We want a crop-spraying multirotor drone in the catalogue. The buyers are agricultural colleges, plant research stations and small growers who now walk trial plots and terraces with a knapsack sprayer. I expect about 400 a year. They have no pilot team and no workshop to speak of. A technician with hex keys and spanners must be able to change a broken arm.

It has to carry 4.5 litres of liquid and fly for 12 minutes, starting with a full tank. It works outdoors and in the wet, from 0 to 45 °C. Customers already own chargers for 12-cell, 44.4 V packs. Keep the average draw over a flight to 1,600 W, so that a small generator keeps up with charging. Full thrust should be at least 1.8 times the loaded weight, for gusts. The operator must be able to change drop size from the transmitter without changing the flow, and empty the tank within one flight. Refilling and swapping the battery should both happen from above. With its battery but no liquid it should weigh no more than 11 kg, so one person can lift it. Packed, it must fit in 600 x 600 mm and 550 mm high, for the back of an estate car. Setting up and packing need no tools, and there should be nothing small to lose in the grass.

We'd sell it at about €7,000, so parts and assembly must stay under €3,000. Tooling has to pay for itself in two years at this volume. How you make it and who supplies it are up to you.

The designer's answer:

**The loads behind 4.5 litres**

My mass budget is 8.8 kg with battery and no liquid. The tally of pieces stands nearer 10.0 kg, so I size for that: 14.5 kg, or 142 N, at take-off. Full thrust is 75 N a rotor. For a hard landing I take 3 g on two legs, 14.5 x 9.81 x 3 / 2 = 213 N each, with half as much sideways.

**Design decisions**

1. **Four rotors.** Six on the same 500 mm radius would stand 500 mm apart and take 460 mm propellers. That gives the same 1.0 m² of disc area, with half as many motors, controllers and folding joints again. The cost aim rules it out. The price is that the machine can't stay up on three rotors. So the flight controller must be set to refuse take-off without a fence and a ceiling, and the manual must keep everyone out of that fence and as far beyond it as a fall can reach, a distance still to be worked out, at the cost of some ground beside paths. Four 559 mm propellers stand 707 mm apart, with 148 mm between tips.

2. **Power.** Ideal hover power is 142^1.5 / √(2 x 1.2 x 0.98) = 1,100 W. At an assumed 60% overall efficiency that is 1,840 W full and about 1,055 W empty. If the tank empties evenly over the flight, the mean, with some 60 W for spraying, is about 1,510 W. Twelve minutes take 302 Wh of a 444 Wh pack.

3. **Direct drive.** A 170 rpm/V outrunner suits 44.4 V without gearing. Hover needs about 1.0 N·m against 1.2 rated. Full thrust needs about 2.1 N·m against 2.2 peak, which is a thin margin. Each arm then draws about 32 A through a 60 A controller. That is 1,420 W, over the motor's 1,400 W peak, so the controllers must be capped there, which leaves 74 N a rotor.

4. **Arms that fold sideways.** Fixed arms measure 781 mm over the motor boxes, too wide for the car. An arm folding down on a level pin through the tube's axis, at radius 250, would bring the inner face of its motor box to radius 224, inside the leg tube, which stands from 221 to 250. A pin parallel to the thrust also means that thrust can't fold the arm. The pins stand at radius 250. At 200 the folded blades would hit the canopy, and at 300 the pack would grow to about 597 mm. Folded through 130°, it measures about 535 mm square.

5. **A captive lock.** Full thrust puts 75 x 0.25 = 18.8 N·m on each joint and pulls its lower edge open. An M6 swing bolt therefore sits low, 20.6 mm below the top edge. If it took the whole moment it would carry 910 N, or 45 MPa. A 22 mm hand nut gives about 700 N at 1 N·m, and the hinge pin has to share the rest. A thin nut keeps the hand nut on its bolt. Three disc springs press the hinge with 2 kN, so an arm stays where it is put: 3 N·m, or 12 N at the motor.

6. **Stock tube between two sheets.** Arms are 28.6 mm square 6061 tube with 1.2 mm walls. Two 1.52 mm plates clamp the stubs, with crush sleeves round the bolts. Under full thrust the weakest stub section is at the outer frame bolt: 27.3 N·m / 899 mm³ = 30 MPa, against 275 for 6061-T6. A hard landing that pushes the foot outward gives 213 x 0.09 + 107 x 0.383 = 60 N·m there, or 67 MPa. In flight the hole's edge sees about three times the 30 MPa, a swing of ±45, against a fatigue strength near ±97. Moulded carbon would be lighter, but it needs layup tools and costs more per arm.

7. **Liquid ahead, battery behind.** The tank hangs 45 mm ahead of centre and the 2.4 kg pack drops into a well 120 mm behind it. The filler neck comes up through the frame behind the canopy, so both are reached from above.

8. **A spinning disc.** With pressure nozzles, flow and drop size change together. Here the pump sets the flow and the disc's speed sets the drops. The disc is 136 mm across with 120 teeth. At 1 L/min and 6,000 rpm the liquid takes 0.0167 x 628 x 0.068² = 0.05 N·m, against 0.08 rated. One disc on the tank's outlet also avoids hoses through the folds. Its face runs 3 mm below the shield's wings, so the spray leaves beneath them.

9. **Legs under the joints.** Round 28.6 mm tubes bolt under the four corner blocks. On each side a cast arch joins front and rear legs and ends in two 46 mm feet. The two arches weigh nearly 1 kg, the first place to look for savings.

10. **Water and wiring.** Walls and stubs close the bay between the plates, and it drains round the filler neck. Arm leads run inside the tubes, through rubber liners at each fold, and take their slack from a loop in the motor box. The battery leads are twisted together, so that their fields largely cancel at the compass. One plugged cable runs outside, to the atomiser. Seals that meet the liquid are FKM.

**How 400 a year gets made**

- Plates, walls and lids: laser-cut 6061 sheet. Bent pieces are 5052, with a 2 mm inside radius.
- Arms, stubs and legs: sawn from stock tube and drilled in jigs.
- Corner blocks, arm roots, motor boxes and propeller hubs: milled 6061, with inside corners that suit the cutter.
- Hinge pins and hand nuts: turned 303 stainless.
- Arches: sand-cast A356 with flats to hold them by; seats and spigots are machined.
- Tank: rotomoulded HDPE, 3 mm thick, with spin-welded fittings.
- Canopy: vacuum-formed 1.5 mm ASA with 4° of draft.
- Atomiser housing, disc and filler cap: injection-moulded. The cap's thread is cut afterwards, which saves an unscrewing tool.
- Gaskets and pads: die-cut.
- Bought: motors, controllers, blades, pump, flow meter, battery, avionics and standard fasteners.

**Building it, and getting back in**

1. Fit nuts, cradle, latch, power board and battery socket to the bottom plate.
2. Weld the tank's fittings and hang it on four M5 screws with rubber pads.
3. Bond the corner blocks into the stubs, lay stubs and walls on the plate, and close it with the top plate and its avionics.
4. Bolt on both undercarriage sides.
5. Build each arm, pin it, draw its leads through, plug them in and close the lid.
6. Push the atomiser onto the tank's outlet, fit two screws and test for leaks.
7. Fit canopy, propellers by their hand, blade holders, strainer, cap and battery.

To change an arm, open the motor box, unplug and draw out the leads, free the lock, undo one hinge nut and lift out the pin. The tank comes off with the frame shut: with the canopy removed, its screws are reached through plugged holes in the top plate.

**Against the brief**

- 4.5 L: met; about 5.2 L to the brim by estimate.
- 12 minutes: to be tested; 68% of the pack on paper.
- 1,600 W average: to be tested; about 1,510 W estimated, and 1,570 W in 45 °C air. Hovering full exceeds it for a time.
- 44.4 V, 12 cells: met.
- Thrust 1.8 times weight: 4 x 74 / 142 = 2.1 on paper; to be tested, given the torque margin.
- 11 kg: 8.8 budgeted, 10.0 tallied; met on either, to be weighed.
- 600 x 600 x 550 mm: met, 535 x 535 x 481.
- No tools: missed; by hand, an arm's lock gets about 700 N of the 910 N it may need.
- Nothing small to lose: met. Four foam blade holders, 77 x 91 mm, and the filler cap, about 70 mm across, do come off; the holders must be removed before flight.
- Drop size apart from flow: met in layout; the drops are to be measured.
- Tank emptied in one flight: met, 4.5 minutes at 1 L/min.
- Refill and battery from above: met; one hand holds the latch open at the tail while the other lifts the pack.
- Arm changed with hand tools: met.
- Wet, 0 to 45 °C: to be tested. The motors' bearings are sealed, but their windings are open to spray and must be ordered coated.
- €3,000 and tooling: not costed. Four rotors, stock tube, flat sheet and only three injection-moulded pieces serve it. Parts, assembly and tooling, spread over 800 machines, must be priced before release.

Weak spots that stay open:

- The centre of mass moves to about 21 mm behind the middle when the tank is empty, past the 15 mm I wanted. That shifts 98 x 21 / 707 = 2.9 N from the front pair of rotors to the rear pair. To mend it, the pack must come 10.0 x 6 / 2.4 = 25 mm forward, and tank, socket and rear wall must make room.
- The landing case needs a drop test. Its sideways force levers each leg's one M6 screw with 107 x 369 / 14.2 = 2.8 kN, so a tightening torque that preloads it beyond that has to be set.

One that bars release: the lock's preload is below its worst-case pull, and the arm leaves no room for a much wider nut. Before release, a cam lever with a catch must replace the hand nut and pull well over 910 N when closed by hand, and opening of the joint at full thrust must be tested. The cam's throw, the lever's length and its room beside the leg and the folded arms have still to be worked out. The model doesn't have the lever yet.

design.py (build123d, millimetres) builds the pieces and their assembly, and ends with product, the parts list, where each made piece names the folder of its shop programs. Its other words: bodies: what moves as one, the first standing still; joins: how the copies of a body hold; joints: a tree, each at 0 in the pose drawn; stops: copies that meet at the end of a range; followers: pushed along until they touch; cables: drawn only; order: each copy with the way it comes from, and how far; show: about six seconds of the product at work; yearly: how many are made in a year; spec: the ratings, loads, sizes and flows of such a product; drives: what moves each axis; tools: tool points with their payload; balances: it walks, flies, swims or balances. Part 1 of 4:

FILE: design.py
"""Four-rotor crop sprayer, 4.5 litres: folding tube arms, folding blades, one spinning-disc atomiser."""

import functools
import math

from build123d import *


# ---------------------------------------------------------------- stock and holes
SHEET = 1.52  # all aluminium sheet but the box lids
BEND_R = 2
TUBE, TUBE_WALL, TUBE_R = 28.575, 1.2, 1.6  # arms (square) and legs (round)
SPIGOT, SPIGOT_R, SPIGOT_L = 25.8, 2, 32  # goes into a square tube; the gap takes the tube's tolerance and is filled with epoxy
SPIGOT_WAY = (22.8, 16, 6.5)  # the cable way; screws from both sides end in its thick walls
SPIGOT_BOLTS = (9, 23)  # from the tube's end
M3_CLEAR, M4_CLEAR, M5_CLEAR, M6_CLEAR = 3.4, 4.5, 5.5, 6.6
CLINCH_M3, CLINCH_M4 = 4.2, 5.4  # holes for self-clinching nuts and standoffs
LEAD_IN, TAP_RUN = 0.5, 2.5  # chamfers; a blind hole is drilled so much deeper than it is tapped

# ---------------------------------------------------------------- skeleton: radii along a diagonal, heights
ARM_ANGLES = (225, 315, 45, 135)  # front left, front right, rear right, rear left
HANDS = (1, -1, 1, -1)  # 1: the rotor turns anticlockwise, seen from above
ARM_Z = 383
STUB_AT, LEG_AT, FOLD_AT, ROTOR_AT = 85, 235.5, 250, 500
LEG_XY = LEG_AT * math.sqrt(0.5)
FLOOR_Z, DECK_Z = ARM_Z - TUBE / 2 - SHEET, ARM_Z + TUBE / 2 + SHEET  # outer faces of the two frame plates

# ---------------------------------------------------------------- folding joint
FOLD_RANGE, FOLD_SIDE = 130, 18  # the pin stands this far beside the tube's axis
BLOCK_L, BLOCK_BORE, BLOCK_BORE_Z = 29, 15, 3
ROOT_L, ROOT_BORE = 12, 19
LINER_D, LINER_BORE, LINER_L = 15.6, 13.2, 28  # rubber tubes line both cable ways
ROOT_LINER_D, ROOT_LINER_BORE, ROOT_LINER_L = 19.6, 17.2, 11
KNUCKLE_R, EAR_BLEND, CUTTER_R = 8, 22, 3
BUSH_D, BUSH_L, BUSH_FLANGE, BUSH_T = 10, 5.5, 15, 1
TONGUE_T, FORK_GAP, FORK_DEEP, FORK_L = 16.5, 18.8, 8.2, 14.5
BUSH_Z = TONGUE_T / 2 + BUSH_T  # the lower flange lies on the fork's floor, the pin's collar on the upper one
PIN_D, PIN_PLAY, PIN_COLLAR, PIN_PROUD, PIN_FLATS, PIN_FLATS_H, PIN_L, PIN_THREAD, PIN_RUN_OUT = 8, 0.03, 12, 3, 10, 2.8, 34.5, 6, 1.6
CUP_D, CUP_BORE, CUP_T, CUP_CONE, CUPS = 12.5, 6.2, 0.7, 0.07, 3  # DIN 2093 A 12.5, pressed by 0.23: 2 kN on the flanges holds an arm anywhere, with 3 N m
STOP_R = 1.5  # nose of the tongue, which meets the floor of the fork when the arm is folded
LUG_T, LUG_H, LUG_TIP, LUG_GAP = 12.5, 16, 34.5, 0.5  # the lock's two lugs stay apart, so that its bolt presses the butt faces together
LOCK_Y, LOCK_Z = -28, (LUG_H - TUBE) / 2  # low down, on the side that the thrust pulls open
LOCK_D, LOCK_PITCH, LOCK_L, LOCK_THREAD, EYE_D, EYE_T = 6, 1, 30, 18, 14, 7  # swing bolt DIN 444 B, M6 x 30
EYE_AT, EYE_SLOT, EYE_ROOM, EYE_SWING = 7, 7.2, 7.5, 185  # it is pinned in the root's lug, and swings into a slot in the block's
EYE_PIN_SEAT = LOCK_D - 0.01  # reamed under size: only its press fit keeps the upright ISO 2338 m6 pin in
LOCK_PILOT, LOCK_PILOT_H, LOCK_SEAT, LOCK_SEAT_H = 9, 1.5, 9.2, 2  # the hand nut's pilot keeps it in the slot
LOCK_HEAD_D, LOCK_HEAD_H, LOCK_RECESS, LOCK_WEB, LOCK_COLLAR, LOCK_COLLAR_H, THIN_NUT_H = 22, 8, 19, 4.5, 12, 0.2, 3
DETENT_AT, DETENT_HOLE, DETENT_HOLES = 8, 2.5, 8  # a ball plunger clicks into the hand nut
DETENT_D, DETENT_L, DETENT_BALL, DETENT_STROKE = 5, 12, 3, 0.9
STUB_L = FOLD_AT - BLOCK_L - STUB_AT
FRAME_BOLTS = (100, 136)
SLEEVE_D, SLEEVE_BORE, SLEEVE_SEAT = 7.938, 4.3, 8  # crush sleeves, bonded into both walls of a stub

# ---------------------------------------------------------------- motor box, motor, propeller
BOX_IN, BOX_OUT, BOX_W, BOX_CUT = 60, 38, 50, 10.5  # inboard and outboard of the rotor
BOX_TOP, BOX_BOTTOM, BOX_WALL, BOX_ROOF, BOX_CORNER, BOX_EDGE = 20, -24.8, 1.8, 3, 5, 0.8
LID_T, LID_INSET, LID_BOSS, LID_THREAD = 1.21, 3.4, 3.2, 6
LID_SCREWS = [(x, s * (BOX_W / 2 - BOX_CUT / 2 - LID_INSET * math.sqrt(0.5))) for s in (1, -1)
              for x in (BOX_OUT - BOX_CUT / 2 - LID_INSET * math.sqrt(0.5), -BOX_IN + BOX_CUT / 2 + LID_INSET * math.sqrt(0.5))]
LEADS_AT, LEADS_HOLE = -45, 16  # motor leads through the roof
VENTS, VENT_D, VENT_PITCH, VENT_AT = 3, 2.5, 4.5, (-11, -2)  # a row in each side
ARM_L = ROTOR_AT - BOX_IN - FOLD_AT - ROOT_L
ESC_L, ESC_W, ESC_H, ESC_AT, ESC_SCREWS = 52, 25, 13, -4, (-22, 8)
ARM_PLUG, ARM_PLUG_AT = (20, 7, 11), -18  # it lies on the speed controller, and passes through the liners
LOOP_AT, LOOP_R, LOOP_DROP = 33, 10.8, 7.8  # the leads' loop rolls back by 15 as the arm folds
MOTOR_D, MOTOR_H, MOTOR_BASE, MOTOR_PCD, SEAT_D, SEAT_PCD = 68, 33, 6, 32, 30, 20
STATOR_D, STATOR_BORE, STACK, STACK_Z, SLOTS, POLES, AIR_GAP = 62, 24, 15, 10, 24, 28, 0.4
SHAFT_D, BEARING_D, BEARING_W, BEARING_Z = 8, 19, 6, (2, 19)  # size 698
PROP_D, PIVOT_AT, PIVOT_D, TANG_R, TANG_T, WASHER_T = 559, 21, 5, 9, 5.6, 0.5
WAVE_GAP = 0.7  # a wave washer, 1.1 high when free, gives each blade its friction
HUB_T, HUB_W, HUB_END, HUB_PLAY, CAP_T = 7.9, 26, 9, 0.1, SHEET
HUB_H, HUB_BORE, HUB_RIB = HUB_T + WAVE_GAP + TANG_T + 2 * WASHER_T, SHAFT_D + 0.1, PIVOT_AT - TANG_R - HUB_PLAY
SHOULDER_L, SHOULDER_THREAD, SHOULDER_NECK = 10, 8, 2  # the blade screw
PIVOT_SEAT, PIVOT_HOLE, PIVOT_SUNK = PIVOT_D + 0.05, PIVOT_D + 0.1, 1.15  # its shoulder bears in hub and cap: a blade pulls with 1.2 kN
BLADE_L = PROP_D / 2 - PIVOT_AT
# from the pivot: chord, pitch angle, thickness, rise
BLADE = [(20, 17, 3, 5.2, 0), (36, 23, 13, 5.2, 0), (56, 37, 20, 5.2, 0.5), (80, 47, 19, 4.8, 1), (110, 47, 15, 4.2, 1.8), (145, 42, 12, 3.5, 2.7),
         (180, 36, 10, 2.9, 3.7), (210, 30, 9, 2.4, 4.5), (235, 23, 8, 1.9, 5.2), (250, 16, 7.5, 1.4, 5.6), (BLADE_L, 8, 7, 1, 5.8)]
HOLDER_AT, HOLDER_T, HOLDER_W, HOLDER_LOW, HOLDER_TOP = 262.5, 12, 77, -2, 89
HOLDER_GRIP, SLIT_Z, SLIT_H, SLIT_WEB = 25, 70, 1.5, 12
SLIT_LIP, SLIT_LIP_AT, SLIT_MOUTH = 0.5, (34.5, 35.5, 36.5), 4.5  # lips close behind the blade, and a V leads it in

# ---------------------------------------------------------------- undercarriage
ARCH_TOP, FOOT_AT, FOOT_D, FOOT_H, PAD_T, PAD_D = 128, 153, 46, 18, 2, 40
# across the arch from foot to crown: a point of the outer edge, one of the inner edge, thickness
ARCH = [((160, 15), (146, 15), 14), ((164, 48), (144, 47), 16), ((170, 82), (137, 78), 20), ((175, 108), (127, 98), 20), ((170, 121), (118, 106), 19.5),
        ((152, 126), (106, 111), 19), ((110, 126), (76, 114), 17.5), ((50, 126), (36, 115), 17), ((0, 126), (0, 115), 17)]
COLLAR_D, COLLAR_LOW = 30, 66
ARCH_FLATS = 18.5  # across the haunches, where the vises grip
LEG_BORE, LEG_SEAT, STUD_D = 26.4, 26, 26.3  # both ends of a leg are bored for their spigots
STUD_L, STUD_BORE, STUD_DEEP, STUD_PIN, SPRING_PIN, SPRING_PIN_L = 24, 19, 30, 12, 4, 30  # the arch's spigots
PLUG_FLANGE, PLUG_L, PLUG_BORE, PLUG_FLOOR, PLUG_BOLT, PILOT_D, PILOT_H, PILOT_SEAT = 2, 25, 21, 6.5, 17, 12, 1.5, 1.7
DOWEL_D, DOWEL_L, DOWEL_AT, DOWEL_OUT, DOWEL_SEAT = 3, 8, 8.5, 3.5, 3.1  # it clocks the plug on the corner block
LEG_L = ARM_Z - TUBE / 2 - PLUG_FLANGE - ARCH_TOP
GRIP_D, GRIP_BORE, GRIP_L = 34, 27.8, 117
FOOT_SEAT, FOOT_THREAD = 11, 12

# ---------------------------------------------------------------- canopy
CANOPY_RIM, CANOPY_WALL, CANOPY_DRAFT, CANOPY_RAKE, CANOPY_EDGE = 366, 1.5, 4, 3, 5
# from the middle outward: x, front, rear, top, radius of the brow, radius of the nape
CANOPY = [(0, -169, -49, 483, 34, 16), (26, -169, -49, 483, 34, 16), (38, -168, -50, 479, 31, 16), (55, -167, -51, 461, 21, 13), (73, -164, -53, 441, 9, 9),
          (82, -161, -55, 437, 7, 7), (96, -155, -59, 437, 7, 7), (113, -143, -66, 438, 7, 7), (135, -121, -80, 439, 7, 7)]
CANOPY_SEAT = DECK_Z + 1.5  # its rim, where it passes over arms and deck
SKIRT = (-152, -138)  # the skirt rises from the rim to the seat between these
CANOPY_SCREWS = (88, 41)  # to each side: front, rear
CANOPY_HOLE, CANOPY_GROMMET = 6, 1.5
BRACKET_W, BRACKET_UP, BRACKET_H, BRACKET_FOOT, BRACKET_BOLTS = 18, 17, 23, 19, (13.5, 4.5)
SEAL_T, SEAL_W, SEAL_L = 2.4, 7, 184

# ---------------------------------------------------------------- tank
TANK_Y, TANK_WALL, TANK_GAP = -45, 3, 4.2
TANK_TOP = FLOOR_Z - TANK_GAP
# height, half width, half depth, corner radius, shift to the rear
TANK = [(222, 36, 49, 30, 15), (227, 70, 62, 36, 8), (233, 94, 73, 40, 4), (241, 106, 80, 43, 2), (256, 114, 85, 46, 0), (300, 122, 93, 50, 0), (338, 127, 98, 52, 0),
        (351, 126, 97, 51, 0), (359, 122, 93, 48, 0), (TANK_TOP, 112, 83, 40, 0)]
FILLER_Y, FILLER_D, FILLER_PITCH, FILLER_TOP, FILLER_BORE = -4, 64, 3, 416, 48
OUTLET_D, OUTLET_STEP, OUTLET_SEAT, OUTLET_PLAY, OUTLET_BORE = 44, 45, 10, 0.1, 28  # above its seat the socket is wider, so that the O-ring passes the screw holes
OUTLET_FLANGE, OUTLET_FLANGE_T, OUTLET_HOLE, OUTLET_PILOT_H = 50, 2.5, 32, 2.5  # a pilot centres the neck in the tank's hole as it spins
RING_BORE, RING_CORD, RING_GROOVE, RING_W, RING_AT = 40, 2, 40.8, 2.65, 3  # O-ring 40 x 2
NECK_SCREWS, NECK_SCREW_Z, INSERT_D, INSERT_L, INSERT_HOLE = (-60, 120), 19, 4, 4, 5  # two screws hold the atomiser and set its direction
DRAIN_Y, DRAIN_HOLE, DRAIN_THREAD, DRAIN_BOSS = 4, 10, 13.2, 10  # G1/4
TANK_NUTS = [(s * x, y) for x, y in ((62, -112), (72, 20)) for s in (1, -1)]
TANK_NUT_HOLE, TANK_NUT_FLANGE, TANK_PAD_D, TANK_PAD_T = 12, 1.7, 22, 3
PROBE_AT, PROBE_HOLE = (-58, -22), 12
CAP_WALL, CAP_DEEP, CAP_RIBS, VENT_HOLE = 2.5, 15, 16, 6.4
AIR_HOLES, AIR_HOLE, AIR_HOLE_AT = 4, 1.5, 5.5  # air follows the liquid into the tank through these
UMBRELLA_D, UMBRELLA_SET = 16, 0.2  # the vent's lip presses on the inside of the cap, and shuts them against the liquid
GASKET_T, GASKET_SET = 2, 1.6  # 55 Shore A, so that a hand can squeeze them

# ---------------------------------------------------------------- atomiser
DISC_Y, SHIELD_Z, SHIELD_H = -50, 110, 24
SHIELD_HALF, SHIELD_FRONT, SHIELD_R = 106, -35, 73  # its flat top, inside the bends
WEEP_AT, WEEP_HOLE = (-16, 32), 2
HOUSING_W, HOUSING_L, HOUSING_H, HOUSING_R, HOUSING_WALL, DRAFT, CORE_DRAFT = 56, 74, 78, 5, 2.5, 1, 0.6
HOUSING_Y = TANK_Y - DISC_Y  # its middle, behind the disc's axis
HOUSING_GAP, HOUSING_GASKET, COOLER_GAP, COOLER_GASKET, GASKET_W = 1.2, 1.5, 0.8, 1, 3.5  # its two gaskets, squeezed and free
SOCKET_WALL, SOCKET_H, SOCKET_RIBS = 2.8, 30, 12
FILLER_H, OUTLET_H = FILLER_TOP - TANK_TOP, TANK[0][0] - SHIELD_Z - HOUSING_GAP - HOUSING_H
EARS, EAR_D, EAR_H, EAR_PILOT = [(x, y) for x in (-32, 32) for y in (-24, 24)], 7, 10, 2.4
WINDOW_W, WINDOW_H, WINDOW_Z, COOLER_W, COOLER_H, COOLER_SCREWS, CONTROLLER_T = 26, 18, 49, 44, 26, 17.5, 6
INLET_D, PUMP_SCREWS, PUMP_PAD_T, PUMP_PAD_SET = 10, [(x, y) for x in (-14, 14) for y in (-29, 29)], 1.5, 1.3
PUMP_W, PUMP_L, PUMP_H, PUMP_AXIS = 38, 65, 33, -18
FEED_AT, FEED_HOLE = (9, 23), 8  # from the housing's middle
METER_H, VALVE_H, ENTRY_AT, ENTRY_HOLE = 21, 17, (-12, 22), 8
DISC_MOTOR_D, DISC_MOTOR_H, DISC_MOTOR_PCD = 30, 28, 22
DISC_SHAFT, DISC_FLAT, LIP_D, LIP_W = 6, 2.5, 12, 4
DISC_D, DISC_Z, DISC_T, DISC_RIM = 136, 76, 2, 1.6
WELL_R, WELL_H, WELL_SLOPE = 34, 5, 25  # the disc's face lies 3 below the shield's wings
TEETH, TOOTH_H, GROOVE_R, GROOVE_W, GROOVE_H = 120, 1.5, 40, 1.4, 0.5
DISC_HUB_D, DISC_HUB_H, DISC_HUB_PCD, DISC_PILOT, SLINGER_D, SET_SCREW_Z = 23.5, 14, 16.6, 9, 28, 7.5

# ---------------------------------------------------------------- frame, battery, electronics
PLATE_BODY = [(62, -141), (112, -91), (94, -73), (94, 73), (112, 91), (91, 112), (68, 89)]  # right half of the top plate, from the nose back
NOSE = [(45, -163), (80, -157), (104, -143)]  # the bottom plate reaches further forward
TAIL_W, TAIL_Y, DECK_TAIL_Y = 138, 191, 176
TAIL_POSTS, POST_W, POST_THREAD = [(s * 62, 162) for s in (1, -1)], 7.938, 8
WALL_X, WALL_L, REAR_WALL_Y, REAR_WALL_L, WALL_TAB, WALL_TAB_AT, SLOT_PLAY = 88, 132, 69, 98, 12, 0.3, 0.2
FRONT_WALL_Y, FRONT_WALL_L, WING_L, WING_ANGLE = -137, 114, 39.5, 45  # the walls and the stubs shut the bay between the plates
WALL_HOLE, REAR_HOLES, LEAD_HOLE, RADIO_HOLE = 6, [(s * 42, 8) for s in (1, -1)], (12, 4), (50, 7)  # across, and above the arms' axis
RADIO_AT, RADIO_STUD, RADIO_L, RADIO_ELBOW = (50, 179), 6, 53, 13  # one aerial hangs under the tail, the other stands under the canopy
DECK_FILLER, FILLER_GRIP = FILLER_D + 6, FILLER_D - 0.6  # a grommet seals the neck in the deck
BATTERY_Y, BATTERY_W, BATTERY_L, BATTERY_H, BATTERY_CUT, BATTERY_KEY, BATTERY_PLAY = 120, 96, 92, 134, 10, 20, 0.4
BATTERY_Z = 270
CUSHION, CUSHION_SET, CUSHION_AT = (40, 10, 3), 2, 28  # foam pads hold the pack between the cradle's walls, and up against the latch
CRADLE_L, CRADLE_FLANGE, CRADLE_BOLTS = 68, 17, [(s * 60, BATTERY_Y + y) for s in (1, -1) for y in (-22, 22)]
SOCKET_Y, SOCKET_BODY, SOCKET_SHOULDER, SOCKET_FOOT, SOCKET_FLOAT, SOCKET_PLINTH = 56, (30, 14), (38, 22), (20, 8), 0.6, 4  # the socket floats, and follows the pack
LATCH_W, LATCH_T, LATCH_H, LATCH_BOLTS, LATCH_AT, LATCH_DROP = 22, 12.7, 25.4, 7, (24, 175.3), 17.5  # it hangs below the folded arms
PLUNGER_D, PLUNGER_PITCH = 8, 1
RANGER_AT, RANGER_SCREWS, RANGER_WINDOW = (-41, 179), 12, (15, 11)
BOARD_W, BOARD_L, BOARD_T, BOARD_Y, BOARD_LIFT = 98, 50, 1.6, -107, 10
BOARD_HOLES = [(x, y) for x in (-44.5, 44.5) for y in (-20.5, 20.5)]
ARM_PADS = (-33.5, 33.5, 19, -19)  # the power leads are soldered along the board's rear edge
MAIN_PAD, ARM_PAD = (4.4, 7.2, 12), (3, 4.4, 8)  # half the pitch, width, length
SUPPLY_PLUG_AT, SPRAY_LEAD_AT = (-42, 1), (LEAD_HOLE[0], -16)  # on the board
PILOT_Y, PILOT_W, PILOT_L, DAMPERS, DAMPER_H = -106, 44, 60, [(x, y) for x in (-17, 17) for y in (-25, 25)], 13
PILOT_T, PILOT_FLANGE, DAMPER_THREAD = 15, 2, 5
MAST_H, MAST_POSTS, AERIAL_SCREWS = 50, [(x, y) for x in (-30, 30) for y in (-22, 22)], 15
HARNESS_HOLES, HARNESS_HOLE = [(s * -SUPPLY_PLUG_AT[0], BOARD_Y + SUPPLY_PLUG_AT[1]) for s in (-1, 1)], 20
RECEIVER, SPRAY_PLUG_AT, SPRAY_HOLE = (30, 17, 9), (35, -152), 12.2
TANK_ACCESS, PROBE_ACCESS = 12, 14  # the tank comes off with the frame shut, and takes its probe along
MAIN_D, ARM_D, AERIAL_D, SIGNAL_D, CORE_D, HARNESS_D, SPRAY_D = 6.4, 3.4, 2.8, 2, 1.8, 3.6, 4.5  # cables

UP = (Align.CENTER, Align.CENTER, Align.MIN)
DOWN = (Align.CENTER, Align.CENTER, Align.MAX)


# ================================================================ helpers
def tan(degrees):
    return math.tan(math.radians(degrees))


def polar(r, degrees):
    return r * math.cos(math.radians(degrees)), r * math.sin(math.radians(degrees))


def ring_of(pcd, count=4, start=45):
    return [polar(pcd / 2, start + 360 * k / count) for k in range(count)]


def outline(points, radius=0):
    """A face from its corners, in either order, all rounded alike."""
    area = sum(a[0] * b[1] - a[1] * b[0] for a, b in zip(points, [*points[1:], points[0]]))
    with BuildSketch(mode=Mode.PRIVATE) as face:
        Polygon(*(points if area > 0 else points[::-1]), align=None)
        if radius:
            fillet(face.vertices(), radius)
    return face.sketch


def section(points):
    """Half a section (radius, height), ready to be revolved about Z."""
    return Plane.XZ * outline(points)


def belt(a, ra, b, rb):
    """The face that a belt round two circles encloses."""
    way = math.degrees(math.atan2(b[1] - a[1], b[0] - a[0]))
    half = math.degrees(math.acos((ra - rb) / math.dist(a, b)))
    touch = lambda c, r, s: tuple(p + q for p, q in zip(c, polar(r, way + s * half)))
    with BuildSketch(mode=Mode.PRIVATE) as face:
        add(outline([touch(a, ra, 1), touch(a, ra, -1), touch(b, rb, -1), touch(b, rb, 1)]))
        for centre, r in ((a, ra), (b, rb)):
            with Locations(centre):
                Circle(r)
    return face.sketch


def mirrored(half):
    return [*half, *[(-x, y) for x, y in reversed(half)]]


def even(rows, count, sizes):
    """Rows at even steps (measured over the columns in sizes), on curves through the given rows that never overshoot them."""
    steps = [math.hypot(b[sizes[0]] - a[sizes[0]], max(abs(b[i] - a[i]) for i in sizes[1:])) for a, b in zip(rows, rows[1:])]
    rates = [[(v - u) / h for u, v in zip(a, b)] for a, b, h in zip(rows, rows[1:], steps)]
    slopes = [rates[0], *([2 * p * q / (p + q) if p * q > 0 else 0 for p, q in zip(a, b)] for a, b in zip(rates, rates[1:])), rates[-1]]
    out = []
    for i in range(count):
        s, k = i * sum(steps) / (count - 1), 0
        while k < len(steps) - 1 and s > steps[k]:
            s, k = s - steps[k], k + 1
        t, h = s / steps[k], steps[k]
        out.append([(1 + 2 * t) * (1 - t) ** 2 * a + t * (1 - t) ** 2 * h * p + t * t * (3 - 2 * t) * b + t * t * (t - 1) * h * q
                    for a, b, p, q in zip(rows[k], rows[k + 1], slopes[k], slopes[k + 1])])
    return out


def neighbours(rows):
    return [(row, rows[max(k - 1, 0)], rows[min(k + 1, len(rows) - 1)]) for k, row in enumerate(rows)]


def spigot(plane):
    """A hollow square spigot that stands on the plane, with lead-ins at its end for the tube and for the leads."""
    with BuildPart(mode=Mode.PRIVATE) as plug:
        with BuildSketch(plane):
            RectangleRounded(SPIGOT, SPIGOT, SPIGOT_R)
            RectangleRounded(*SPIGOT_WAY, mode=Mode.SUBTRACT)
        extrude(amount=SPIGOT_L)
        chamfer(plug.faces().sort_by(Axis(plane.origin, plane.z_dir))[-1].edges(), LEAD_IN)
        with Locations(*[plane.location * Pos(0, 0, s) * Rot(90, 0, 0) for s in SPIGOT_BOLTS]):  # tapped M4
            Hole(2)
    return plug.part


def drilled(d, depth):
    """What a drill takes out along +z, with its point."""
    with BuildPart(mode=Mode.PRIVATE) as hole:
        revolve(section([(0, 0), (d / 2, 0), (d / 2, depth), (0, depth + 0.3 * d)]), Axis.Z)
    return hole.part


def flange(length, angle):
    """A bend and the straight beyond it, in section; the sheet arrives along x between y = 0 and SHEET, and turns down."""
    inner, outer = (Vector(0, -BEND_R) + polar(r, 90 - angle) for r in (BEND_R, BEND_R + SHEET))
    straight = Vector(*polar(length, -angle))
    with BuildSketch(mode=Mode.PRIVATE) as side:
        with BuildLine():
            RadiusArc((0, 0), inner, BEND_R)
            Polyline(inner, inner + straight, outer + straight, outer)
            RadiusArc(outer, (0, SHEET), -BEND_R - SHEET)
            Line((0, SHEET), (0, 0))
        make_face()
    return side.sketch


def square_tube(length):
    with BuildPart(mode=Mode.PRIVATE) as tube:
        with BuildSketch(Plane.YZ):
            RectangleRounded(TUBE, TUBE, TUBE_R)
            RectangleRounded(TUBE - 2 * TUBE_WALL, TUBE - 2 * TUBE_WALL, TUBE_R - TUBE_WALL, mode=Mode.SUBTRACT)
        extrude(amount=length)
    return tube.part


def washer(bore, outside, thickness):
    with BuildPart() as ring:
        Cylinder(outside / 2, thickness, align=UP)
        Cylinder(bore / 2, thickness, align=UP, mode=Mode.SUBTRACT)
    return ring.part


def frame_gasket(outside, inside, radius, thickness):
    with BuildPart() as gasket:
        with BuildSketch():
            RectangleRounded(*outside, radius)
            RectangleRounded(*inside, 1, mode=Mode.SUBTRACT)
        extrude(amount=thickness)
    return gasket.part


def flat(face, thickness):
    with BuildPart() as sheet:
        extrude(face, thickness, dir=(0, 0, 1))
    return sheet.part


# ================================================================ arms
def make_arm_stub():
    with BuildPart() as stub:
        add(square_tube(STUB_L))
        with Locations(*[(r - STUB_AT, 0) for r in FRAME_BOLTS]):
            Hole(SLEEVE_SEAT / 2)
        with Locations(*[(STUB_L - s, 0) for s in SPIGOT_BOLTS]):
            Hole(M4_CLEAR / 2)
    return stub.part


def make_arm_tube():
    with BuildPart() as tube:
        add(square_tube(ARM_L))
        with Locations(*[(s, 0) for s in SPIGOT_BOLTS]):
            Hole(M4_CLEAR / 2)
        with Locations(*[Pos(ARM_L - s, 0) * Rot(90, 0, 0) for s in SPIGOT_BOLTS]):
            Hole(M4_CLEAR / 2)
    return tube.part


def make_crush_sleeve():
    return washer(SLEEVE_BORE, SLEEVE_D, TUBE)


def make_cable_liner():
    return washer(LINER_BORE, LINER_D, LINER_L)


def make_root_liner():
    return washer(ROOT_LINER_BORE, ROOT_LINER_D, ROOT_LINER_L)


def block_plan():
    """The corner block from above; the butt face lies on x = 0."""
    with BuildSketch(mode=Mode.PRIVATE) as plan:
        Rectangle(BLOCK_L, TUBE, align=(Align.MAX, Align.CENTER))
        add(belt((0, FOLD_SIDE), KNUCKLE_R, (-EAR_BLEND, TUBE / 2 - CUTTER_R), CUTTER_R))
        cove = (CUTTER_R, FOLD_SIDE - math.sqrt((KNUCKLE_R + CUTTER_R) ** 2 - CUTTER_R ** 2))  # fillet between butt face and ears
        add(outline([(0, cove[1]), cove, (0, FOLD_SIDE)]))
        with Locations(cove):
            Circle(CUTTER_R, mode=Mode.SUBTRACT)
    return plan.sketch


def block_lug():
    """The corner block from above, at the height of its lock lug."""
    with BuildSketch(mode=Mode.PRIVATE) as plan:
        add(block_plan())
        Rectangle(LUG_T, LUG_TIP, align=(Align.MAX, Align.MAX))
        fillet(plan.vertices().sort_by_distance((-LUG_T, -TUBE / 2))[0], CUTTER_R)
        fillet(plan.vertices().group_by(Axis.Y)[0], 1)
    return plan.sketch


def lug_slot(height, beyond):
    """From a lug's tip to beyond the lock's axis."""
    with BuildPart(mode=Mode.PRIVATE) as slot:
        with Locations((0, LOCK_Y + beyond, LOCK_Z)):
            Box(4 * LUG_T, LUG_TIP, height, align=(Align.CENTER, Align.MAX, Align.CENTER))
    return slot.part


def make_corner_block():
    with BuildPart() as block:
        extrude(block_plan(), TUBE / 2, both=True)
        extrude(Pos(0, 0, LOCK_Z) * block_lug(), LUG_H / 2, both=True)
        add(spigot(Plane((-BLOCK_L, 0, 0), x_dir=(0, 1, 0), z_dir=(-1, 0, 0))))
        with BuildSketch(Plane.XZ.offset(FORK_DEEP - FOLD_SIDE)):  # the fork
            with Locations((0, FORK_GAP / 2 - BUSH_Z)):
                RectangleRounded(2 * FORK_L, FORK_GAP, CUTTER_R)
        extrude(amount=-TUBE, mode=Mode.SUBTRACT)
        add(Pos(0, 0, BLOCK_BORE_Z) * Rot(0, -90, 0) * drilled(BLOCK_BORE, BLOCK_L + 1), mode=Mode.SUBTRACT)  # the cable way
        with Locations((0, FOLD_SIDE, TUBE / 2)):
            CounterBoreHole(PIN_D / 2, PIN_COLLAR / 2, TUBE / 2)
        with Locations(Pos(LEG_AT - FOLD_AT, 0, -TUBE / 2) * Rot(180, 0, 0)):  # the leg's seat, tapped M6
            CounterBoreHole(3, PILOT_D / 2, PILOT_SEAT, TUBE / 2)
            with Locations((-DOWEL_AT, 0)):
                Hole(DOWEL_SEAT / 2, DOWEL_OUT + 1)
        add(lug_slot(M6_CLEAR, M6_CLEAR / 2), mode=Mode.SUBTRACT)
        with Locations(Pos(-LUG_T, LOCK_Y, LOCK_Z) * Rot(0, 90, 0)):
            add(drilled(LOCK_SEAT, LOCK_SEAT_H), mode=Mode.SUBTRACT)
            with Locations((0, DETENT_AT)):  # tapped M5
                Cylinder(DETENT_D / 2, LUG_T, align=UP, mode=Mode.SUBTRACT)
    return block.part


def root_plan():
    """The arm root from above, at the height of its tongue."""
    stop = FOLD_RANGE - 180 - math.degrees(math.asin((FORK_DEEP - STOP_R) / FORK_DEEP))
    nose = polar(FORK_DEEP, -stop)
    with BuildSketch(mode=Mode.PRIVATE) as plan:
        Rectangle(ROOT_L, TUBE, align=(Align.MIN, Align.CENTER))
        add(belt((0, FOLD_SIDE), KNUCKLE_R, (ROOT_L - CUTTER_R, TUBE / 2 - 1), CUTTER_R))
        add(belt((0, FOLD_SIDE), KNUCKLE_R, (nose[0], FOLD_SIDE + nose[1]), STOP_R))
        with Locations((0, FOLD_SIDE - KNUCKLE_R - CUTTER_R)):  # relief for the cutter and the ears' fillet
            Circle(CUTTER_R + 0.2, mode=Mode.SUBTRACT)
    return plan.sketch


def root_lug():
    with BuildSketch(mode=Mode.PRIVATE) as plan:
        add(outline([(0, -TUBE / 2), (LUG_GAP, -TUBE / 2 - 2 * CUTTER_R), (LUG_GAP, -LUG_TIP), (ROOT_L, -LUG_TIP), (ROOT_L, -TUBE / 2)]))
        fillet(plan.vertices().group_by(Axis.Y)[0], 1)
    return plan.sketch


def root_neck():
    """The arm root from above, at the height of the ears."""
    with BuildSketch(mode=Mode.PRIVATE) as plan:
        Rectangle(ROOT_L, TUBE, align=(Align.MIN, Align.CENTER))
        add(belt((0, FOLD_SIDE), KNUCKLE_R + 0.4, (0, FOLD_SIDE - KNUCKLE_R - CUTTER_R), CUTTER_R + 0.2), mode=Mode.SUBTRACT)
    return plan.sketch


def make_arm_root():
    with BuildPart() as root:
        extrude(root_plan(), TONGUE_T / 2, both=True)
        extrude(root_neck(), TUBE / 2, both=True)
        extrude(Pos(0, 0, LOCK_Z) * root_lug(), LUG_H / 2, both=True)
        add(spigot(Plane.YZ.offset(ROOT_L)))
        add(Rot(0, 90, 0) * drilled(ROOT_BORE, ROOT_L + 1), mode=Mode.SUBTRACT)  # the cable way
        with Locations((0, FOLD_SIDE)):
            Hole(BUSH_D / 2)
        add(lug_slot(EYE_SLOT, EYE_ROOM), mode=Mode.SUBTRACT)
        with Locations((EYE_AT, LOCK_Y)):
            Hole(EYE_PIN_SEAT / 2)
    return root.part


PIN_TOP, PIN_GRIP = TUBE / 2 + PIN_PROUD - BUSH_Z, TUBE / 2 + BUSH_Z - LEAD_IN
PIN_R, COLLAR_R = (PIN_D - PIN_PLAY) / 2, (PIN_COLLAR - PIN_PLAY) / 2
PIN_SECTION = [(PIN_THREAD / 2 - LEAD_IN, -PIN_L), (PIN_THREAD / 2, LEAD_IN - PIN_L), (PIN_THREAD / 2, -PIN_GRIP), (PIN_R - LEAD_IN, -PIN_GRIP), (PIN_R, LEAD_IN - PIN_GRIP), (PIN_R, 0),
               (COLLAR_R, 0), (COLLAR_R, PIN_TOP - LEAD_IN), (COLLAR_R - LEAD_IN, PIN_TOP)]


def make_hinge_pin():
    """z = 0 bears on the upper bush. The collar slides in the upper ear, so that the springs press the bushes and not the fork."""
    with BuildPart() as pin:
        revolve(section([(0, -PIN_L), *PIN_SECTION, (0, PIN_TOP)]), Axis.Z)
        with Locations(*[(0, s * (PIN_FLATS + PIN_COLLAR) / 2, PIN_TOP) for s in (1, -1)]):
            Box(PIN_COLLAR, PIN_COLLAR, PIN_FLATS_H, align=DOWN, mode=Mode.SUBTRACT)
    return pin.part


LOCK_TOP, LOCK_FLOOR = LOCK_COLLAR_H + LOCK_HEAD_H, LOCK_COLLAR_H + LOCK_WEB
LOCK_STOP = LOCK_L - EYE_AT - LUG_T - THIN_NUT_H  # a thin nut on the bolt's tip keeps the hand nut captive


def make_hand_nut():
    """z = 0 bears on the corner block's lug."""
    with BuildPart() as nut:
        revolve(section([(0, -LOCK_PILOT_H), (LOCK_PILOT / 2 - 0.3, -LOCK_PILOT_H), (LOCK_PILOT / 2, 0.3 - LOCK_PILOT_H), (LOCK_PILOT / 2, 0), (LOCK_COLLAR / 2, 0), (LOCK_COLLAR / 2, LOCK_COLLAR_H),
                         (LOCK_HEAD_D / 2, LOCK_COLLAR_H), (LOCK_HEAD_D / 2, LOCK_TOP), (0, LOCK_TOP)]), Axis.Z)
        chamfer(nut.edges().filter_by(GeomType.CIRCLE).group_by(SortBy.RADIUS)[-1], LEAD_IN)
        with Locations((0, 0, LOCK_TOP)):  # tapped M6
            CounterBoreHole(LOCK_D / 2, LOCK_RECESS / 2, LOCK_TOP - LOCK_FLOOR)
        with PolarLocations(DETENT_AT, DETENT_HOLES):
            Hole(DETENT_HOLE / 2)
    return nut.part


def box_plan(inset=0):
    cut = BOX_CUT - inset * (2 - math.sqrt(2))
    with BuildSketch(mode=Mode.PRIVATE) as plan:
        with Locations(((BOX_OUT - BOX_IN) / 2, 0)):
            Rectangle(BOX_IN + BOX_OUT - 2 * inset, BOX_W - 2 * inset)
        chamfer(plan.vertices(), cut)
    return plan.sketch


def box_pocket():
    """Thin walls, a boss in each corner, and the cutter's radius wherever two meet."""
    with BuildSketch(mode=Mode.PRIVATE) as plan:
        add(box_plan(BOX_WALL + BOX_CORNER))
        with Locations(*LID_SCREWS):
            Circle(LID_BOSS + BOX_CORNER, mode=Mode.SUBTRACT)
        offset(amount=BOX_CORNER)
    return plan.sketch


def make_motor_box():
    """The rotor's axis is z, the arm's axis x."""
    with BuildPart() as box:
        extrude(Pos(0, 0, BOX_BOTTOM) * box_plan(), BOX_TOP - BOX_BOTTOM)
        chamfer(box.edges().group_by(Axis.Z)[-1], BOX_EDGE)
        add(spigot(Plane.ZY.offset(BOX_IN)))
        extrude(Pos(0, 0, BOX_BOTTOM) * box_pocket(), BOX_TOP - BOX_ROOF - BOX_BOTTOM, mode=Mode.SUBTRACT)
        with BuildSketch(Plane.ZY.offset(BOX_IN)):
            RectangleRounded(*SPIGOT_WAY)
        extrude(amount=-BOX_WALL - 1, mode=Mode.SUBTRACT)
        with Locations(*ring_of(MOTOR_PCD)):
            Hole(M4_CLEAR / 2)
        with Locations((LEADS_AT, 0)):
            Hole(LEADS_HOLE / 2)
        with Locations(*[Pos(x, y, BOX_BOTTOM) for x, y in LID_SCREWS]):  # tapped M3
            Cylinder(1.5, LID_THREAD, align=UP, mode=Mode.SUBTRACT)
            Cylinder(1.25, LID_THREAD + TAP_RUN, align=UP, mode=Mode.SUBTRACT)
        with Locations(Pos(VENT_AT[0], 0, VENT_AT[1]) * Rot(90, 0, 0)):
            with GridLocations(VENT_PITCH, 0, VENTS, 1):
                Hole(VENT_D / 2)
    return box.part


def make_box_lid():
    with BuildPart() as lid:
        extrude(box_plan(), LID_T)
        with Locations(*LID_SCREWS, *[(x, 0) for x in ESC_SCREWS]):
            Hole(M3_CLEAR / 2)
        with Locations((LEADS_AT, 0)):  # drain
            Hole(M3_CLEAR / 2)
    return lid.part


def hub_plan():
    with BuildSketch(mode=Mode.PRIVATE) as plan:
        for s in (1, -1):
            add(belt((0, s * (PIVOT_AT - TANG_R) / 2), HUB_W / 2, (0, s * PIVOT_AT), HUB_END))
        Rectangle(HUB_W, PIVOT_AT - TANG_R)
    return plan.sketch


def make_propeller_hub():
    """The rib's flanks stop the folded blades."""
    with BuildPart() as hub:
        extrude(hub_plan(), HUB_H)
        with Locations(*[(0, s * (HUB_RIB + HUB_W / 2), HUB_T) for s in (1, -1)]):
            Box(2 * HUB_W, HUB_W, HUB_H, align=UP, mode=Mode.SUBTRACT)
        Hole(HUB_BORE / 2)  # on the motor's pilot
        with Locations(*ring_of(SEAT_PCD)):
            Hole(M3_CLEAR / 2)
        with Locations((0, PIVOT_AT, HUB_T), (0, -PIVOT_AT, HUB_T)):  # tapped M4
            CounterBoreHole(2, PIVOT_SEAT / 2, PIVOT_SUNK)
    return hub.part


def make_propeller_cap():
    with BuildPart() as cap:
        extrude(hub_plan(), CAP_T)
        with Locations(*ring_of(SEAT_PCD)):
            Hole(M3_CLEAR / 2)
        with Locations((0, PIVOT_AT), (0, -PIVOT_AT)):
            Hole(PIVOT_HOLE / 2)
    return cap.part


def make_blade_holder():
    """x across the arm, y up from its axis."""
    with BuildPart() as holder:
        with BuildSketch() as plan:
            with Locations((0, HOLDER_LOW)):
                Rectangle(HOLDER_W, HOLDER_TOP - HOLDER_LOW, align=(Align.CENTER, Align.MIN))
            fillet(plan.vertices().group_by(Axis.Y)[0], 17)
            fillet(plan.vertices().group_by(Axis.Y)[-1], 5)
            Rectangle(HOLDER_GRIP, TUBE, mode=Mode.SUBTRACT)
            with Locations((0, TUBE / 2)):  # keyhole over the bolt's head
                SlotCenterToCenter(8, 11, rotation=90, mode=Mode.SUBTRACT)
            lip = list(zip((SLIT_WEB / 2, *SLIT_LIP_AT, HOLDER_W / 2), (SLIT_H, SLIT_H, SLIT_LIP, SLIT_LIP, SLIT_MOUTH)))
            for s in (1, -1):
                add(outline([(s * x, SLIT_Z + side * gap / 2) for side in (1, -1) for x, gap in lip[::side]]), mode=Mode.SUBTRACT)
        extrude(amount=HOLDER_T)
    return holder.part


# ================================================================ undercarriage
def arch_section(outer, inner, thickness):
    """A full oval from the inner to the outer edge; it leans in from the parting on z = 0."""
    middle, half = (Vector(*outer) + Vector(*inner)) / 2, (Vector(*outer) - Vector(*inner)) / 2
    lean, halves = 0.04 * thickness / 2 / half.length, []
    for side in (1, -1):
        points = [middle + half * a + Vector(0, 0, side * b * thickness / 2) for a, b in ((1, 0), (0.93, 0.52), (0.6, 0.9), (0, 1), (-0.6, 0.9), (-0.93, 0.52), (-1, 0))]
        halves.append(Edge.make_spline(points, [Vector(0, 0, side * way * thickness / 3) - half * lean for way in (1, -1)], parameters=list(range(7)), scale=False))
    return Wire(halves)


@functools.cache
def arch_body():
    """x along the arch, y up; as cast, without spigots."""
    half = [(*outer, *inner, t) for outer, inner, t in ARCH]
    rows = even([*half, *[(-a, b, -c, d, t) for a, b, c, d, t in half[-2::-1]]], 37, (0, 1))
    with BuildPart(mode=Mode.PRIVATE) as arch:
        add(Solid.make_loft([arch_section(r[:2], r[2:4], r[4]) for r in rows]))
        Box(4 * LEG_XY, 4 * ARCH_TOP, ARCH_FLATS, mode=Mode.INTERSECT)
        for s in (1, -1):  # a collar that grows out of each haunch
            with BuildSketch(Plane.ZX.offset(COLLAR_LOW)):
                with Locations((0, s * (FOOT_AT + 2))):
                    Circle(5)
            with BuildSketch(Plane.ZX.offset(ARCH_TOP)):
                with Locations((0, s * LEG_XY)):
                    Circle(COLLAR_D / 2)
            loft()
    return arch.part


def make_arch():
    with BuildPart() as arch:
        add(arch_body())
        split(bisect_by=Plane.ZX.offset(FOOT_H))
        for s in (1, -1):
            with Locations(Pos(s * LEG_XY, ARCH_TOP) * Rot(-90, 0, 0)):
                add(Solid.revolve(section([(0, 0), (STUD_D / 2, 0), (STUD_D / 2, STUD_L - LEAD_IN), (STUD_D / 2 - LEAD_IN, STUD_L), (0, STUD_L)]).face(), 360, Axis.Z))
                with Locations((0, 0, STUD_L)):
                    Cylinder(STUD_BORE / 2, STUD_DEEP, align=DOWN, mode=Mode.SUBTRACT)
            with Locations((s * LEG_XY, ARCH_TOP + STUD_PIN)):
                Hole(SPRING_PIN / 2)
            with Locations(Pos(s * FOOT_AT, FOOT_H) * Rot(-90, 0, 0)):  # tapped M6
                Cylinder(3, FOOT_THREAD, align=UP, mode=Mode.SUBTRACT)
                Cylinder(2.5, FOOT_THREAD + TAP_RUN, align=UP, mode=Mode.SUBTRACT)
    return arch.part


def make_leg():
    with BuildPart() as leg:
        Cylinder(TUBE / 2, LEG_L, align=UP)
        Hole(TUBE / 2 - TUBE_WALL)
        with Locations((0, 0, 0), (0, 0, LEG_L)):
            Cylinder(LEG_BORE / 2, 2 * LEG_SEAT, mode=Mode.SUBTRACT)
        with Locations(Pos(0, 0, STUD_PIN) * Rot(0, 90, 0)):
            Hole(SPRING_PIN / 2)
        with Locations(Pos(0, 0, LEG_L + PLUG_FLANGE - PLUG_BOLT) * Rot(90, 0, 0)):
            Hole(M4_CLEAR / 2)
    return leg.part


PLUG_D = TUBE - 0.2
PLUG_SECTION = [(PILOT_D / 2 - 0.05 - LEAD_IN, PILOT_H), (PILOT_D / 2 - 0.05, PILOT_H - LEAD_IN), (PILOT_D / 2 - 0.05, 0), (PLUG_D / 2, 0), (PLUG_D / 2, -PLUG_FLANGE),
                (STUD_D / 2, -PLUG_FLANGE), (STUD_D / 2, LEAD_IN - PLUG_L), (STUD_D / 2 - LEAD_IN, -PLUG_L)]
PLUG_HOLES = (45, -45)  # each corner uses the one that points fore and aft


def make_leg_plug():
    """z = 0 seats under the corner block."""
    with BuildPart() as plug:
        revolve(section([(0, PILOT_H), *PLUG_SECTION, (0, -PLUG_L)]), Axis.Z)
        with Locations(Pos(0, 0, -PLUG_L) * Rot(180, 0, 0)):
            CounterBoreHole(M6_CLEAR / 2, PLUG_BORE / 2, PLUG_L - PLUG_FLOOR)
        with Locations(*[Pos(0, 0, -PLUG_BOLT) * Rot(0, 0, a) * Rot(0, 90, 0) for a in PLUG_HOLES]):
            Hole(M4_CLEAR / 2)
        with Locations((-DOWEL_AT, 0)):
            Hole(DOWEL_D / 2)
    return plug.part


def make_leg_sleeve():
    return washer(GRIP_BORE, GRIP_D, GRIP_L)


FOOT_RIM, FOOT_NECK, FOOT_RECESS = 5, 8, 11
FOOT_DOME = [(FOOT_D / 2, FOOT_RIM), (17.5, 10), (10.5, 13.5)]  # three points of an arc


def make_foot():
    """z = 0 is the floor; the pad lies beneath."""
    with BuildPart() as foot:
        with BuildSketch(Plane.XZ):
            with BuildLine():
                Polyline((FOOT_NECK, FOOT_H), (0, FOOT_H), (0, PAD_T), (FOOT_D / 2 - LEAD_IN, PAD_T), (FOOT_D / 2, PAD_T + LEAD_IN), FOOT_DOME[0])
                ThreePointArc(*FOOT_DOME)
                RadiusArc(FOOT_DOME[2], (FOOT_NECK, FOOT_H - 1), 4)
                Line((FOOT_NECK, FOOT_H - 1), (FOOT_NECK, FOOT_H))
            make_face()
        revolve(axis=Axis.Z)
        with Locations(Pos(0, 0, PAD_T) * Rot(180, 0, 0)):
            CounterBoreHole(M6_CLEAR / 2, FOOT_RECESS / 2, FOOT_SEAT - PAD_T)
    return foot.part


def make_foot_pad():
    return washer(FOOT_RECESS + 1, PAD_D, PAD_T)


# ================================================================ canopy
def canopy_section(x, front, rear, top, brow, nape, low):
    """Front wall, brow, roof, nape and rear wall; the sections lean inward, which gives the ends their draft."""
    lean = math.radians(CANOPY_DRAFT) * x / CANOPY[-1][0]
    high, d = (top - CANOPY_RIM) / math.cos(lean), tan(CANOPY_DRAFT)
    fall = (rear - front - 2 * d * high) * tan(CANOPY_RAKE)
    corners = [(front + d * low, low), (rear - d * low, low), (rear - d * (high - fall), high - fall), (front + d * high, high)]
    face = Face(Wire.make_polygon(corners))
    for corner, radius in ((corners[2], nape), (corners[3], brow)):
        face = face.fillet_2d(radius, [face.vertices().sort_by_distance(corner)[0]])
    return Plane((x, 0, CANOPY_RIM), x_dir=(0, 1, 0), z_dir=(math.cos(lean), 0, math.sin(lean))) * face.outer_wire()


@functools.cache
def canopy_body(wall=0, low=-4):
    """The canopy's outside as a solid, or with a wall the room inside it; it reaches past the rim."""
    fine = even([(-x, *rest) for x, *rest in CANOPY[:0:-1]] + CANOPY, 721, (0, 1, 3))[360:]
    edge, start = CANOPY_EDGE - 0.6 * wall, CANOPY[-1][0] - CANOPY_EDGE - 0.4 * wall
    tip = [(start + polar(edge, a)[1], edge - polar(edge, a)[0]) for a in (0, 20, 40, 60, 80)]  # the rounded end of a shoulder
    half = []
    for x, inset in [(row[0], 0) for row in fine[::12] if row[0] < start - 2] + tip:
        (at, front, rear, top, brow, nape), a, b = min(neighbours(fine), key=lambda rows: abs(rows[0][0] - x))
        rates = [(b[i] - a[i]) / (b[0] - a[0]) for i in range(1, 6)]
        front, rear, top = (v + rate * (x - at) for v, rate in zip((front, rear, top), rates))
        f, r, t = (wall * math.hypot(1, rate) + inset for rate in rates[:3])  # a sloping wall is thicker in section
        k, c = math.sqrt(2) - 1, math.sqrt(0.5)
        corner = lambda side, rate, grows: (wall * math.hypot(1, c * (rate + rates[2]) - k * grows) + inset - c * (side + t)) / k
        half.append((x, front + f, rear - r, top - t, brow + corner(f, -rates[0], rates[3]), nape + corner(r, rates[1], rates[4])))
    return Solid.make_loft([canopy_section(s * x, *rest, low) for s, rows in ((-1, half[:0:-1]), (1, half)) for x, *rest in rows])


@functools.cache
def canopy_seats():
    """The four screws: where each meets the canopy's outside, and its axis, which points outward."""
    seats = []
    for x, z, way in ((CANOPY_SCREWS[0], FLOOR_Z + SHEET + BRACKET_UP, 1), (CANOPY_SCREWS[1], DECK_Z + BRACKET_UP, -1)):
        hits = canopy_body().solid().find_intersection_points(Axis((x, PILOT_Y, z), (0, 1, 0)))
        at, normal = min(hits, key=lambda hit: way * hit[0].Y)
        turn = round(math.degrees(math.atan2(normal.Y, normal.X)))
        seats += [Pos(round(at.X, 1) * s, round(at.Y, 1), z) * Rot(0, 0, 90 - s * (90 - turn)) for s in (1, -1)]
    return seats


def seat_axis(seat):
    return seat * Rot(0, 90 - CANOPY_DRAFT, 0)


def make_canopy():
    with BuildPart() as canopy:
        add(canopy_body())
        add(canopy_body(CANOPY_WALL, -6), mode=Mode.SUBTRACT)
        trim = [(-200, CANOPY_RIM), (SKIRT[0], CANOPY_RIM), (SKIRT[1], CANOPY_SEAT), (0, CANOPY_SEAT), (0, CANOPY_RIM - 20), (-200, CANOPY_RIM - 20)]
        extrude(Plane.YZ * outline(trim), 150, both=True, mode=Mode.SUBTRACT)
        with Locations(*[seat_axis(seat) for seat in canopy_seats()]):
            Cylinder(CANOPY_HOLE / 2, 8, mode=Mode.SUBTRACT)
    return canopy.part


BRACKET_GAP = CANOPY_WALL + CANOPY_GROMMET  # from the canopy's outside to the bracket's face


def bracket_line():
    """The bracket's outer face in section: the foot's end, the heel, the top. The canopy screw meets it at (0, BRACKET_UP)."""
    d = tan(CANOPY_DRAFT)
    return [(d * BRACKET_UP - BRACKET_FOOT, 0), (d * BRACKET_UP, 0), (d * (BRACKET_UP - BRACKET_H), BRACKET_H)]


def bracket_holes():
    return [(bracket_line()[1][0] - BRACKET_BOLTS[0], s * BRACKET_BOLTS[1]) for s in (1, -1)]


def bracket_place(seat):
    back = polar(BRACKET_GAP, 180 + CANOPY_DRAFT)
    return seat * Pos(back[0] + tan(CANOPY_DRAFT) * -back[1], 0, -BRACKET_UP)


def bracket_nut():
    """The clinch nut's place on the bracket's outer face; z points outward."""
    drop = BRACKET_GAP * math.sin(math.radians(CANOPY_DRAFT))
    return Pos(tan(CANOPY_DRAFT) * drop, 0, BRACKET_UP - drop) * Rot(0, 90 - CANOPY_DRAFT, 0)

def make_canopy_bracket():
    toe, heel, top = bracket_line()
    inward = polar(SHEET, 180 + CANOPY_DRAFT)
    with BuildPart() as bracket:
        with BuildSketch(Plane.XZ) as side:
            corner = (heel[0] - SHEET / tan(45 - CANOPY_DRAFT / 2), SHEET)
            add(outline([toe, heel, top, (top[0] + inward[0], top[1] + inward[1]), corner, (toe[0], SHEET)]))
            fillet(side.vertices().sort_by_distance(corner)[0], BEND_R)
            fillet(side.vertices().sort_by_distance(heel)[0], BEND_R + SHEET)
        extrude(amount=BRACKET_W / 2, both=True)
        with Locations(*bracket_holes()):
            Cylinder(M3_CLEAR / 2, 3 * SHEET, mode=Mode.SUBTRACT)
        with Locations(bracket_nut()):
            Cylinder(CLINCH_M3 / 2, 3 * SHEET, mode=Mode.SUBTRACT)
    return bracket.part


def seal_plan():
    """A strip under the canopy's rear rim."""
    rise = (CANOPY_SEAT - CANOPY_RIM) * tan(CANOPY_DRAFT) + CANOPY_WALL / 2
    edge = [(x, rear - rise) for x, _, rear, *_ in CANOPY if 0 < x < SEAL_L / 2]
    line = [*edge[1::2], (SEAL_L / 2, CANOPY[6][2] - rise)]
    return outline(mirrored([(x, y + SEAL_W / 2) for x, y in line[::-1]])[::-1] + mirrored([(x, y - SEAL_W / 2) for x, y in line[::-1]]))


def make_canopy_seal():
    return flat(seal_plan(), SEAL_T)


# ================================================================ tank
@functools.cache
def tank_body(wall=0):
    """The tank's outside, or with a wall the room inside it."""
    rows = even(TANK, 26, (0, 1))
    sections = []
    for k, ((z, w, d, r, shift), a, b) in enumerate(neighbours(rows)):
        slope = math.atan2(b[1] - a[1], b[0] - a[0])
        side, lift = wall * math.cos(slope), wall * {0: 1, len(rows) - 1: -1}.get(k, math.sin(slope))
        sections.append(Pos(0, shift, z + lift) * outline([(s * (w - side), t * (d - side)) for s, t in ((1, 1), (-1, 1), (-1, -1), (1, -1))], r - side).wire())
    return Solid.make_loft(sections)


# place, height, diameter
TANK_HOLES = [((0, FILLER_Y), TANK_TOP, FILLER_BORE), ((0, TANK_Y), TANK[0][0], OUTLET_HOLE), ((0, DRAIN_Y), TANK[0][0], DRAIN_HOLE), (PROBE_AT, TANK_TOP, PROBE_HOLE),
              *[(at, TANK_TOP, TANK_NUT_HOLE) for at in TANK_NUTS]]


def make_tank():
    with BuildPart() as tank:
        add(tank_body())
        add(tank_body(TANK_WALL), mode=Mode.SUBTRACT)
        for (x, y), z, d in TANK_HOLES:
            with Locations((x, y - TANK_Y, z)):
                Cylinder(d / 2, 4 * TANK_WALL, mode=Mode.SUBTRACT)
    return tank.part


def make_tank_pad():
    return washer(11, TANK_PAD_D, TANK_PAD_T)


def grip_ribs(radius, count, height, start=0):
    """Round ribs with draft, standing on z = 0."""
    with BuildPart(mode=Mode.PRIVATE) as ribs:
        with PolarLocations(radius, count, start):
            Cone(2, 2 - height * tan(DRAFT), height, align=UP)
    return ribs.part


def cap_outside():
    r, h = FILLER_D / 2 + CAP_WALL, CAP_DEEP + CAP_WALL
    with BuildPart(mode=Mode.PRIVATE) as cap:
        Cone(r + h * tan(DRAFT), r, h, align=UP)
        fillet(cap.edges().group_by(Axis.Z)[-1], 2)
        add(grip_ribs(r - 0.3, CAP_RIBS, h - 2.5))
    return cap.part


def make_filler_cap():
    with BuildPart() as cap:
        add(cap_outside())
        Cylinder(FILLER_D / 2, CAP_DEEP, align=UP, mode=Mode.SUBTRACT)  # thread M64 x 3
        Hole(VENT_HOLE / 2)
        with PolarLocations(AIR_HOLE_AT, AIR_HOLES):
            Hole(AIR_HOLE / 2)
    return cap.part


def make_cap_gasket():
    return washer(FILLER_BORE + 7, FILLER_D + 0.2, GASKET_T)


SEAT_R, STEP_R, OUTLET_PILOT = (OUTLET_D - OUTLET_PLAY) / 2, (OUTLET_STEP - OUTLET_PLAY) / 2, OUTLET_HOLE - OUTLET_PLAY
NECK_SECTION = [(SEAT_R - 1, 0), (SEAT_R, 1), (SEAT_R, OUTLET_SEAT + 1), (STEP_R, OUTLET_SEAT + 2), (STEP_R, OUTLET_H - OUTLET_FLANGE_T), (OUTLET_FLANGE / 2, OUTLET_H - OUTLET_FLANGE_T),
                (OUTLET_FLANGE / 2, OUTLET_H)]


def neck_screws(radius):
    """z points outward."""
    return [Pos(*polar(radius, a), NECK_SCREW_Z) * Rot(0, 0, a) * Rot(0, 90, 0) for a in NECK_SCREWS]


def make_outlet_neck():
    """z = 0 stands on the floor of the housing's socket; the flange is spin-welded to the tank."""
    with BuildPart() as neck:
        revolve(section([(OUTLET_BORE / 2, 0), *NECK_SECTION, (OUTLET_BORE / 2, OUTLET_H)]), Axis.Z)
        add(Pos(0, 0, OUTLET_H) * washer(OUTLET_BORE, OUTLET_PILOT, OUTLET_PILOT_H))
        add(Pos(0, 0, RING_AT) * washer(RING_GROOVE, OUTLET_STEP, RING_W), mode=Mode.SUBTRACT)
        for seat in neck_screws(STEP_R):
            add(seat * Rot(180, 0, 0) * drilled(INSERT_D, INSERT_HOLE), mode=Mode.SUBTRACT)
    return neck.part


# ================================================================ atomiser
def front_wall():
    """The middle of the housing's window, on the drafted outside; z points outward, y up."""
    return Pos(0, -HOUSING_L / 2 + WINDOW_Z * tan(DRAFT), WINDOW_Z) * Rot(90 - DRAFT, 0, 0)


def rear_wall():
    return Pos(ENTRY_AT[0], HOUSING_L / 2 - ENTRY_AT[1] * tan(DRAFT), ENTRY_AT[1]) * Rot(-90, 0, 0)


def ear_plan():
    with BuildSketch(mode=Mode.PRIVATE) as plan:
        with Locations(*[(x * (1 - 2 / abs(x)), y) for x, y in EARS]):
            SlotCenterToCenter(4, EAR_D)
    return plan.sketch


def housing_outside():
    r = OUTLET_D / 2 + SOCKET_WALL
    with BuildPart(mode=Mode.PRIVATE) as housing:
        with BuildSketch():
            RectangleRounded(HOUSING_W, HOUSING_L, HOUSING_R)
        extrude(amount=HOUSING_H, taper=DRAFT)
        fillet(housing.edges().group_by(Axis.Z)[-1], 1.5)
        with Locations((0, 0, HOUSING_H)):  # the socket for the tank's neck
            Cone(r, r - SOCKET_H * tan(CORE_DRAFT), SOCKET_H, align=UP)
            add(grip_ribs(r - 0.2, SOCKET_RIBS, SOCKET_H - 3, 180 / SOCKET_RIBS))
        extrude(ear_plan(), EAR_H, taper=DRAFT)
        with Locations(*EARS):  # stops that set the gasket's squeeze
            Cylinder(EAR_D / 2, HOUSING_GAP, align=DOWN)
    return housing.part


def housing_room():
    with BuildPart(mode=Mode.PRIVATE) as room:
        with BuildSketch():
            RectangleRounded(HOUSING_W - 2 * HOUSING_WALL, HOUSING_L - 2 * HOUSING_WALL, HOUSING_R - HOUSING_WALL)
        extrude(amount=HOUSING_H - HOUSING_WALL, taper=DRAFT)
        fillet(room.edges().group_by(Axis.Z)[-1], 0.6)
    return room.part


def housing_shell():
    """The housing before its socket is bored."""
    with BuildPart(mode=Mode.PRIVATE) as housing:
        add(housing_outside())
        add(housing_room(), mode=Mode.SUBTRACT)
        with Locations(*[(x, y, -HOUSING_GAP) for x, y in EARS]):  # for thread-forming screws
            Cone(EAR_PILOT / 2 + EAR_H * tan(CORE_DRAFT) / 2, EAR_PILOT / 2 - EAR_H * tan(CORE_DRAFT) / 2, HOUSING_GAP + EAR_H, align=UP, mode=Mode.SUBTRACT)
        with Locations((0, 0, HOUSING_H)):
            Cylinder(INLET_D / 2 + 0.25, 2 * HOUSING_WALL, mode=Mode.SUBTRACT)
            with Locations(*PUMP_SCREWS):
                Cylinder(M3_CLEAR / 2, 2 * HOUSING_WALL, mode=Mode.SUBTRACT)
        with BuildSketch(Plane.XZ.offset(HOUSING_L / 2)):
            with Locations((0, WINDOW_Z)):
                RectangleRounded(WINDOW_W, WINDOW_H, 2)
                with Locations((COOLER_SCREWS, 0), (-COOLER_SCREWS, 0)):
                    Circle(M3_CLEAR / 2 + 0.1)
        extrude(amount=-2 * HOUSING_WALL, mode=Mode.SUBTRACT)
        with Locations(rear_wall()):
            Cylinder(ENTRY_HOLE / 2, 3 * HOUSING_WALL, mode=Mode.SUBTRACT)
    return housing.part


SOCKET_SECTION = [(OUTLET_STEP / 2 + LEAD_IN, SOCKET_H), (OUTLET_STEP / 2, SOCKET_H - LEAD_IN), (OUTLET_STEP / 2, OUTLET_SEAT + 1.5), (OUTLET_D / 2, OUTLET_SEAT), (OUTLET_D / 2, 0)]
SOCKET_R = OUTLET_D / 2 + SOCKET_WALL - NECK_SCREW_Z * tan(CORE_DRAFT)  # under the screws' heads
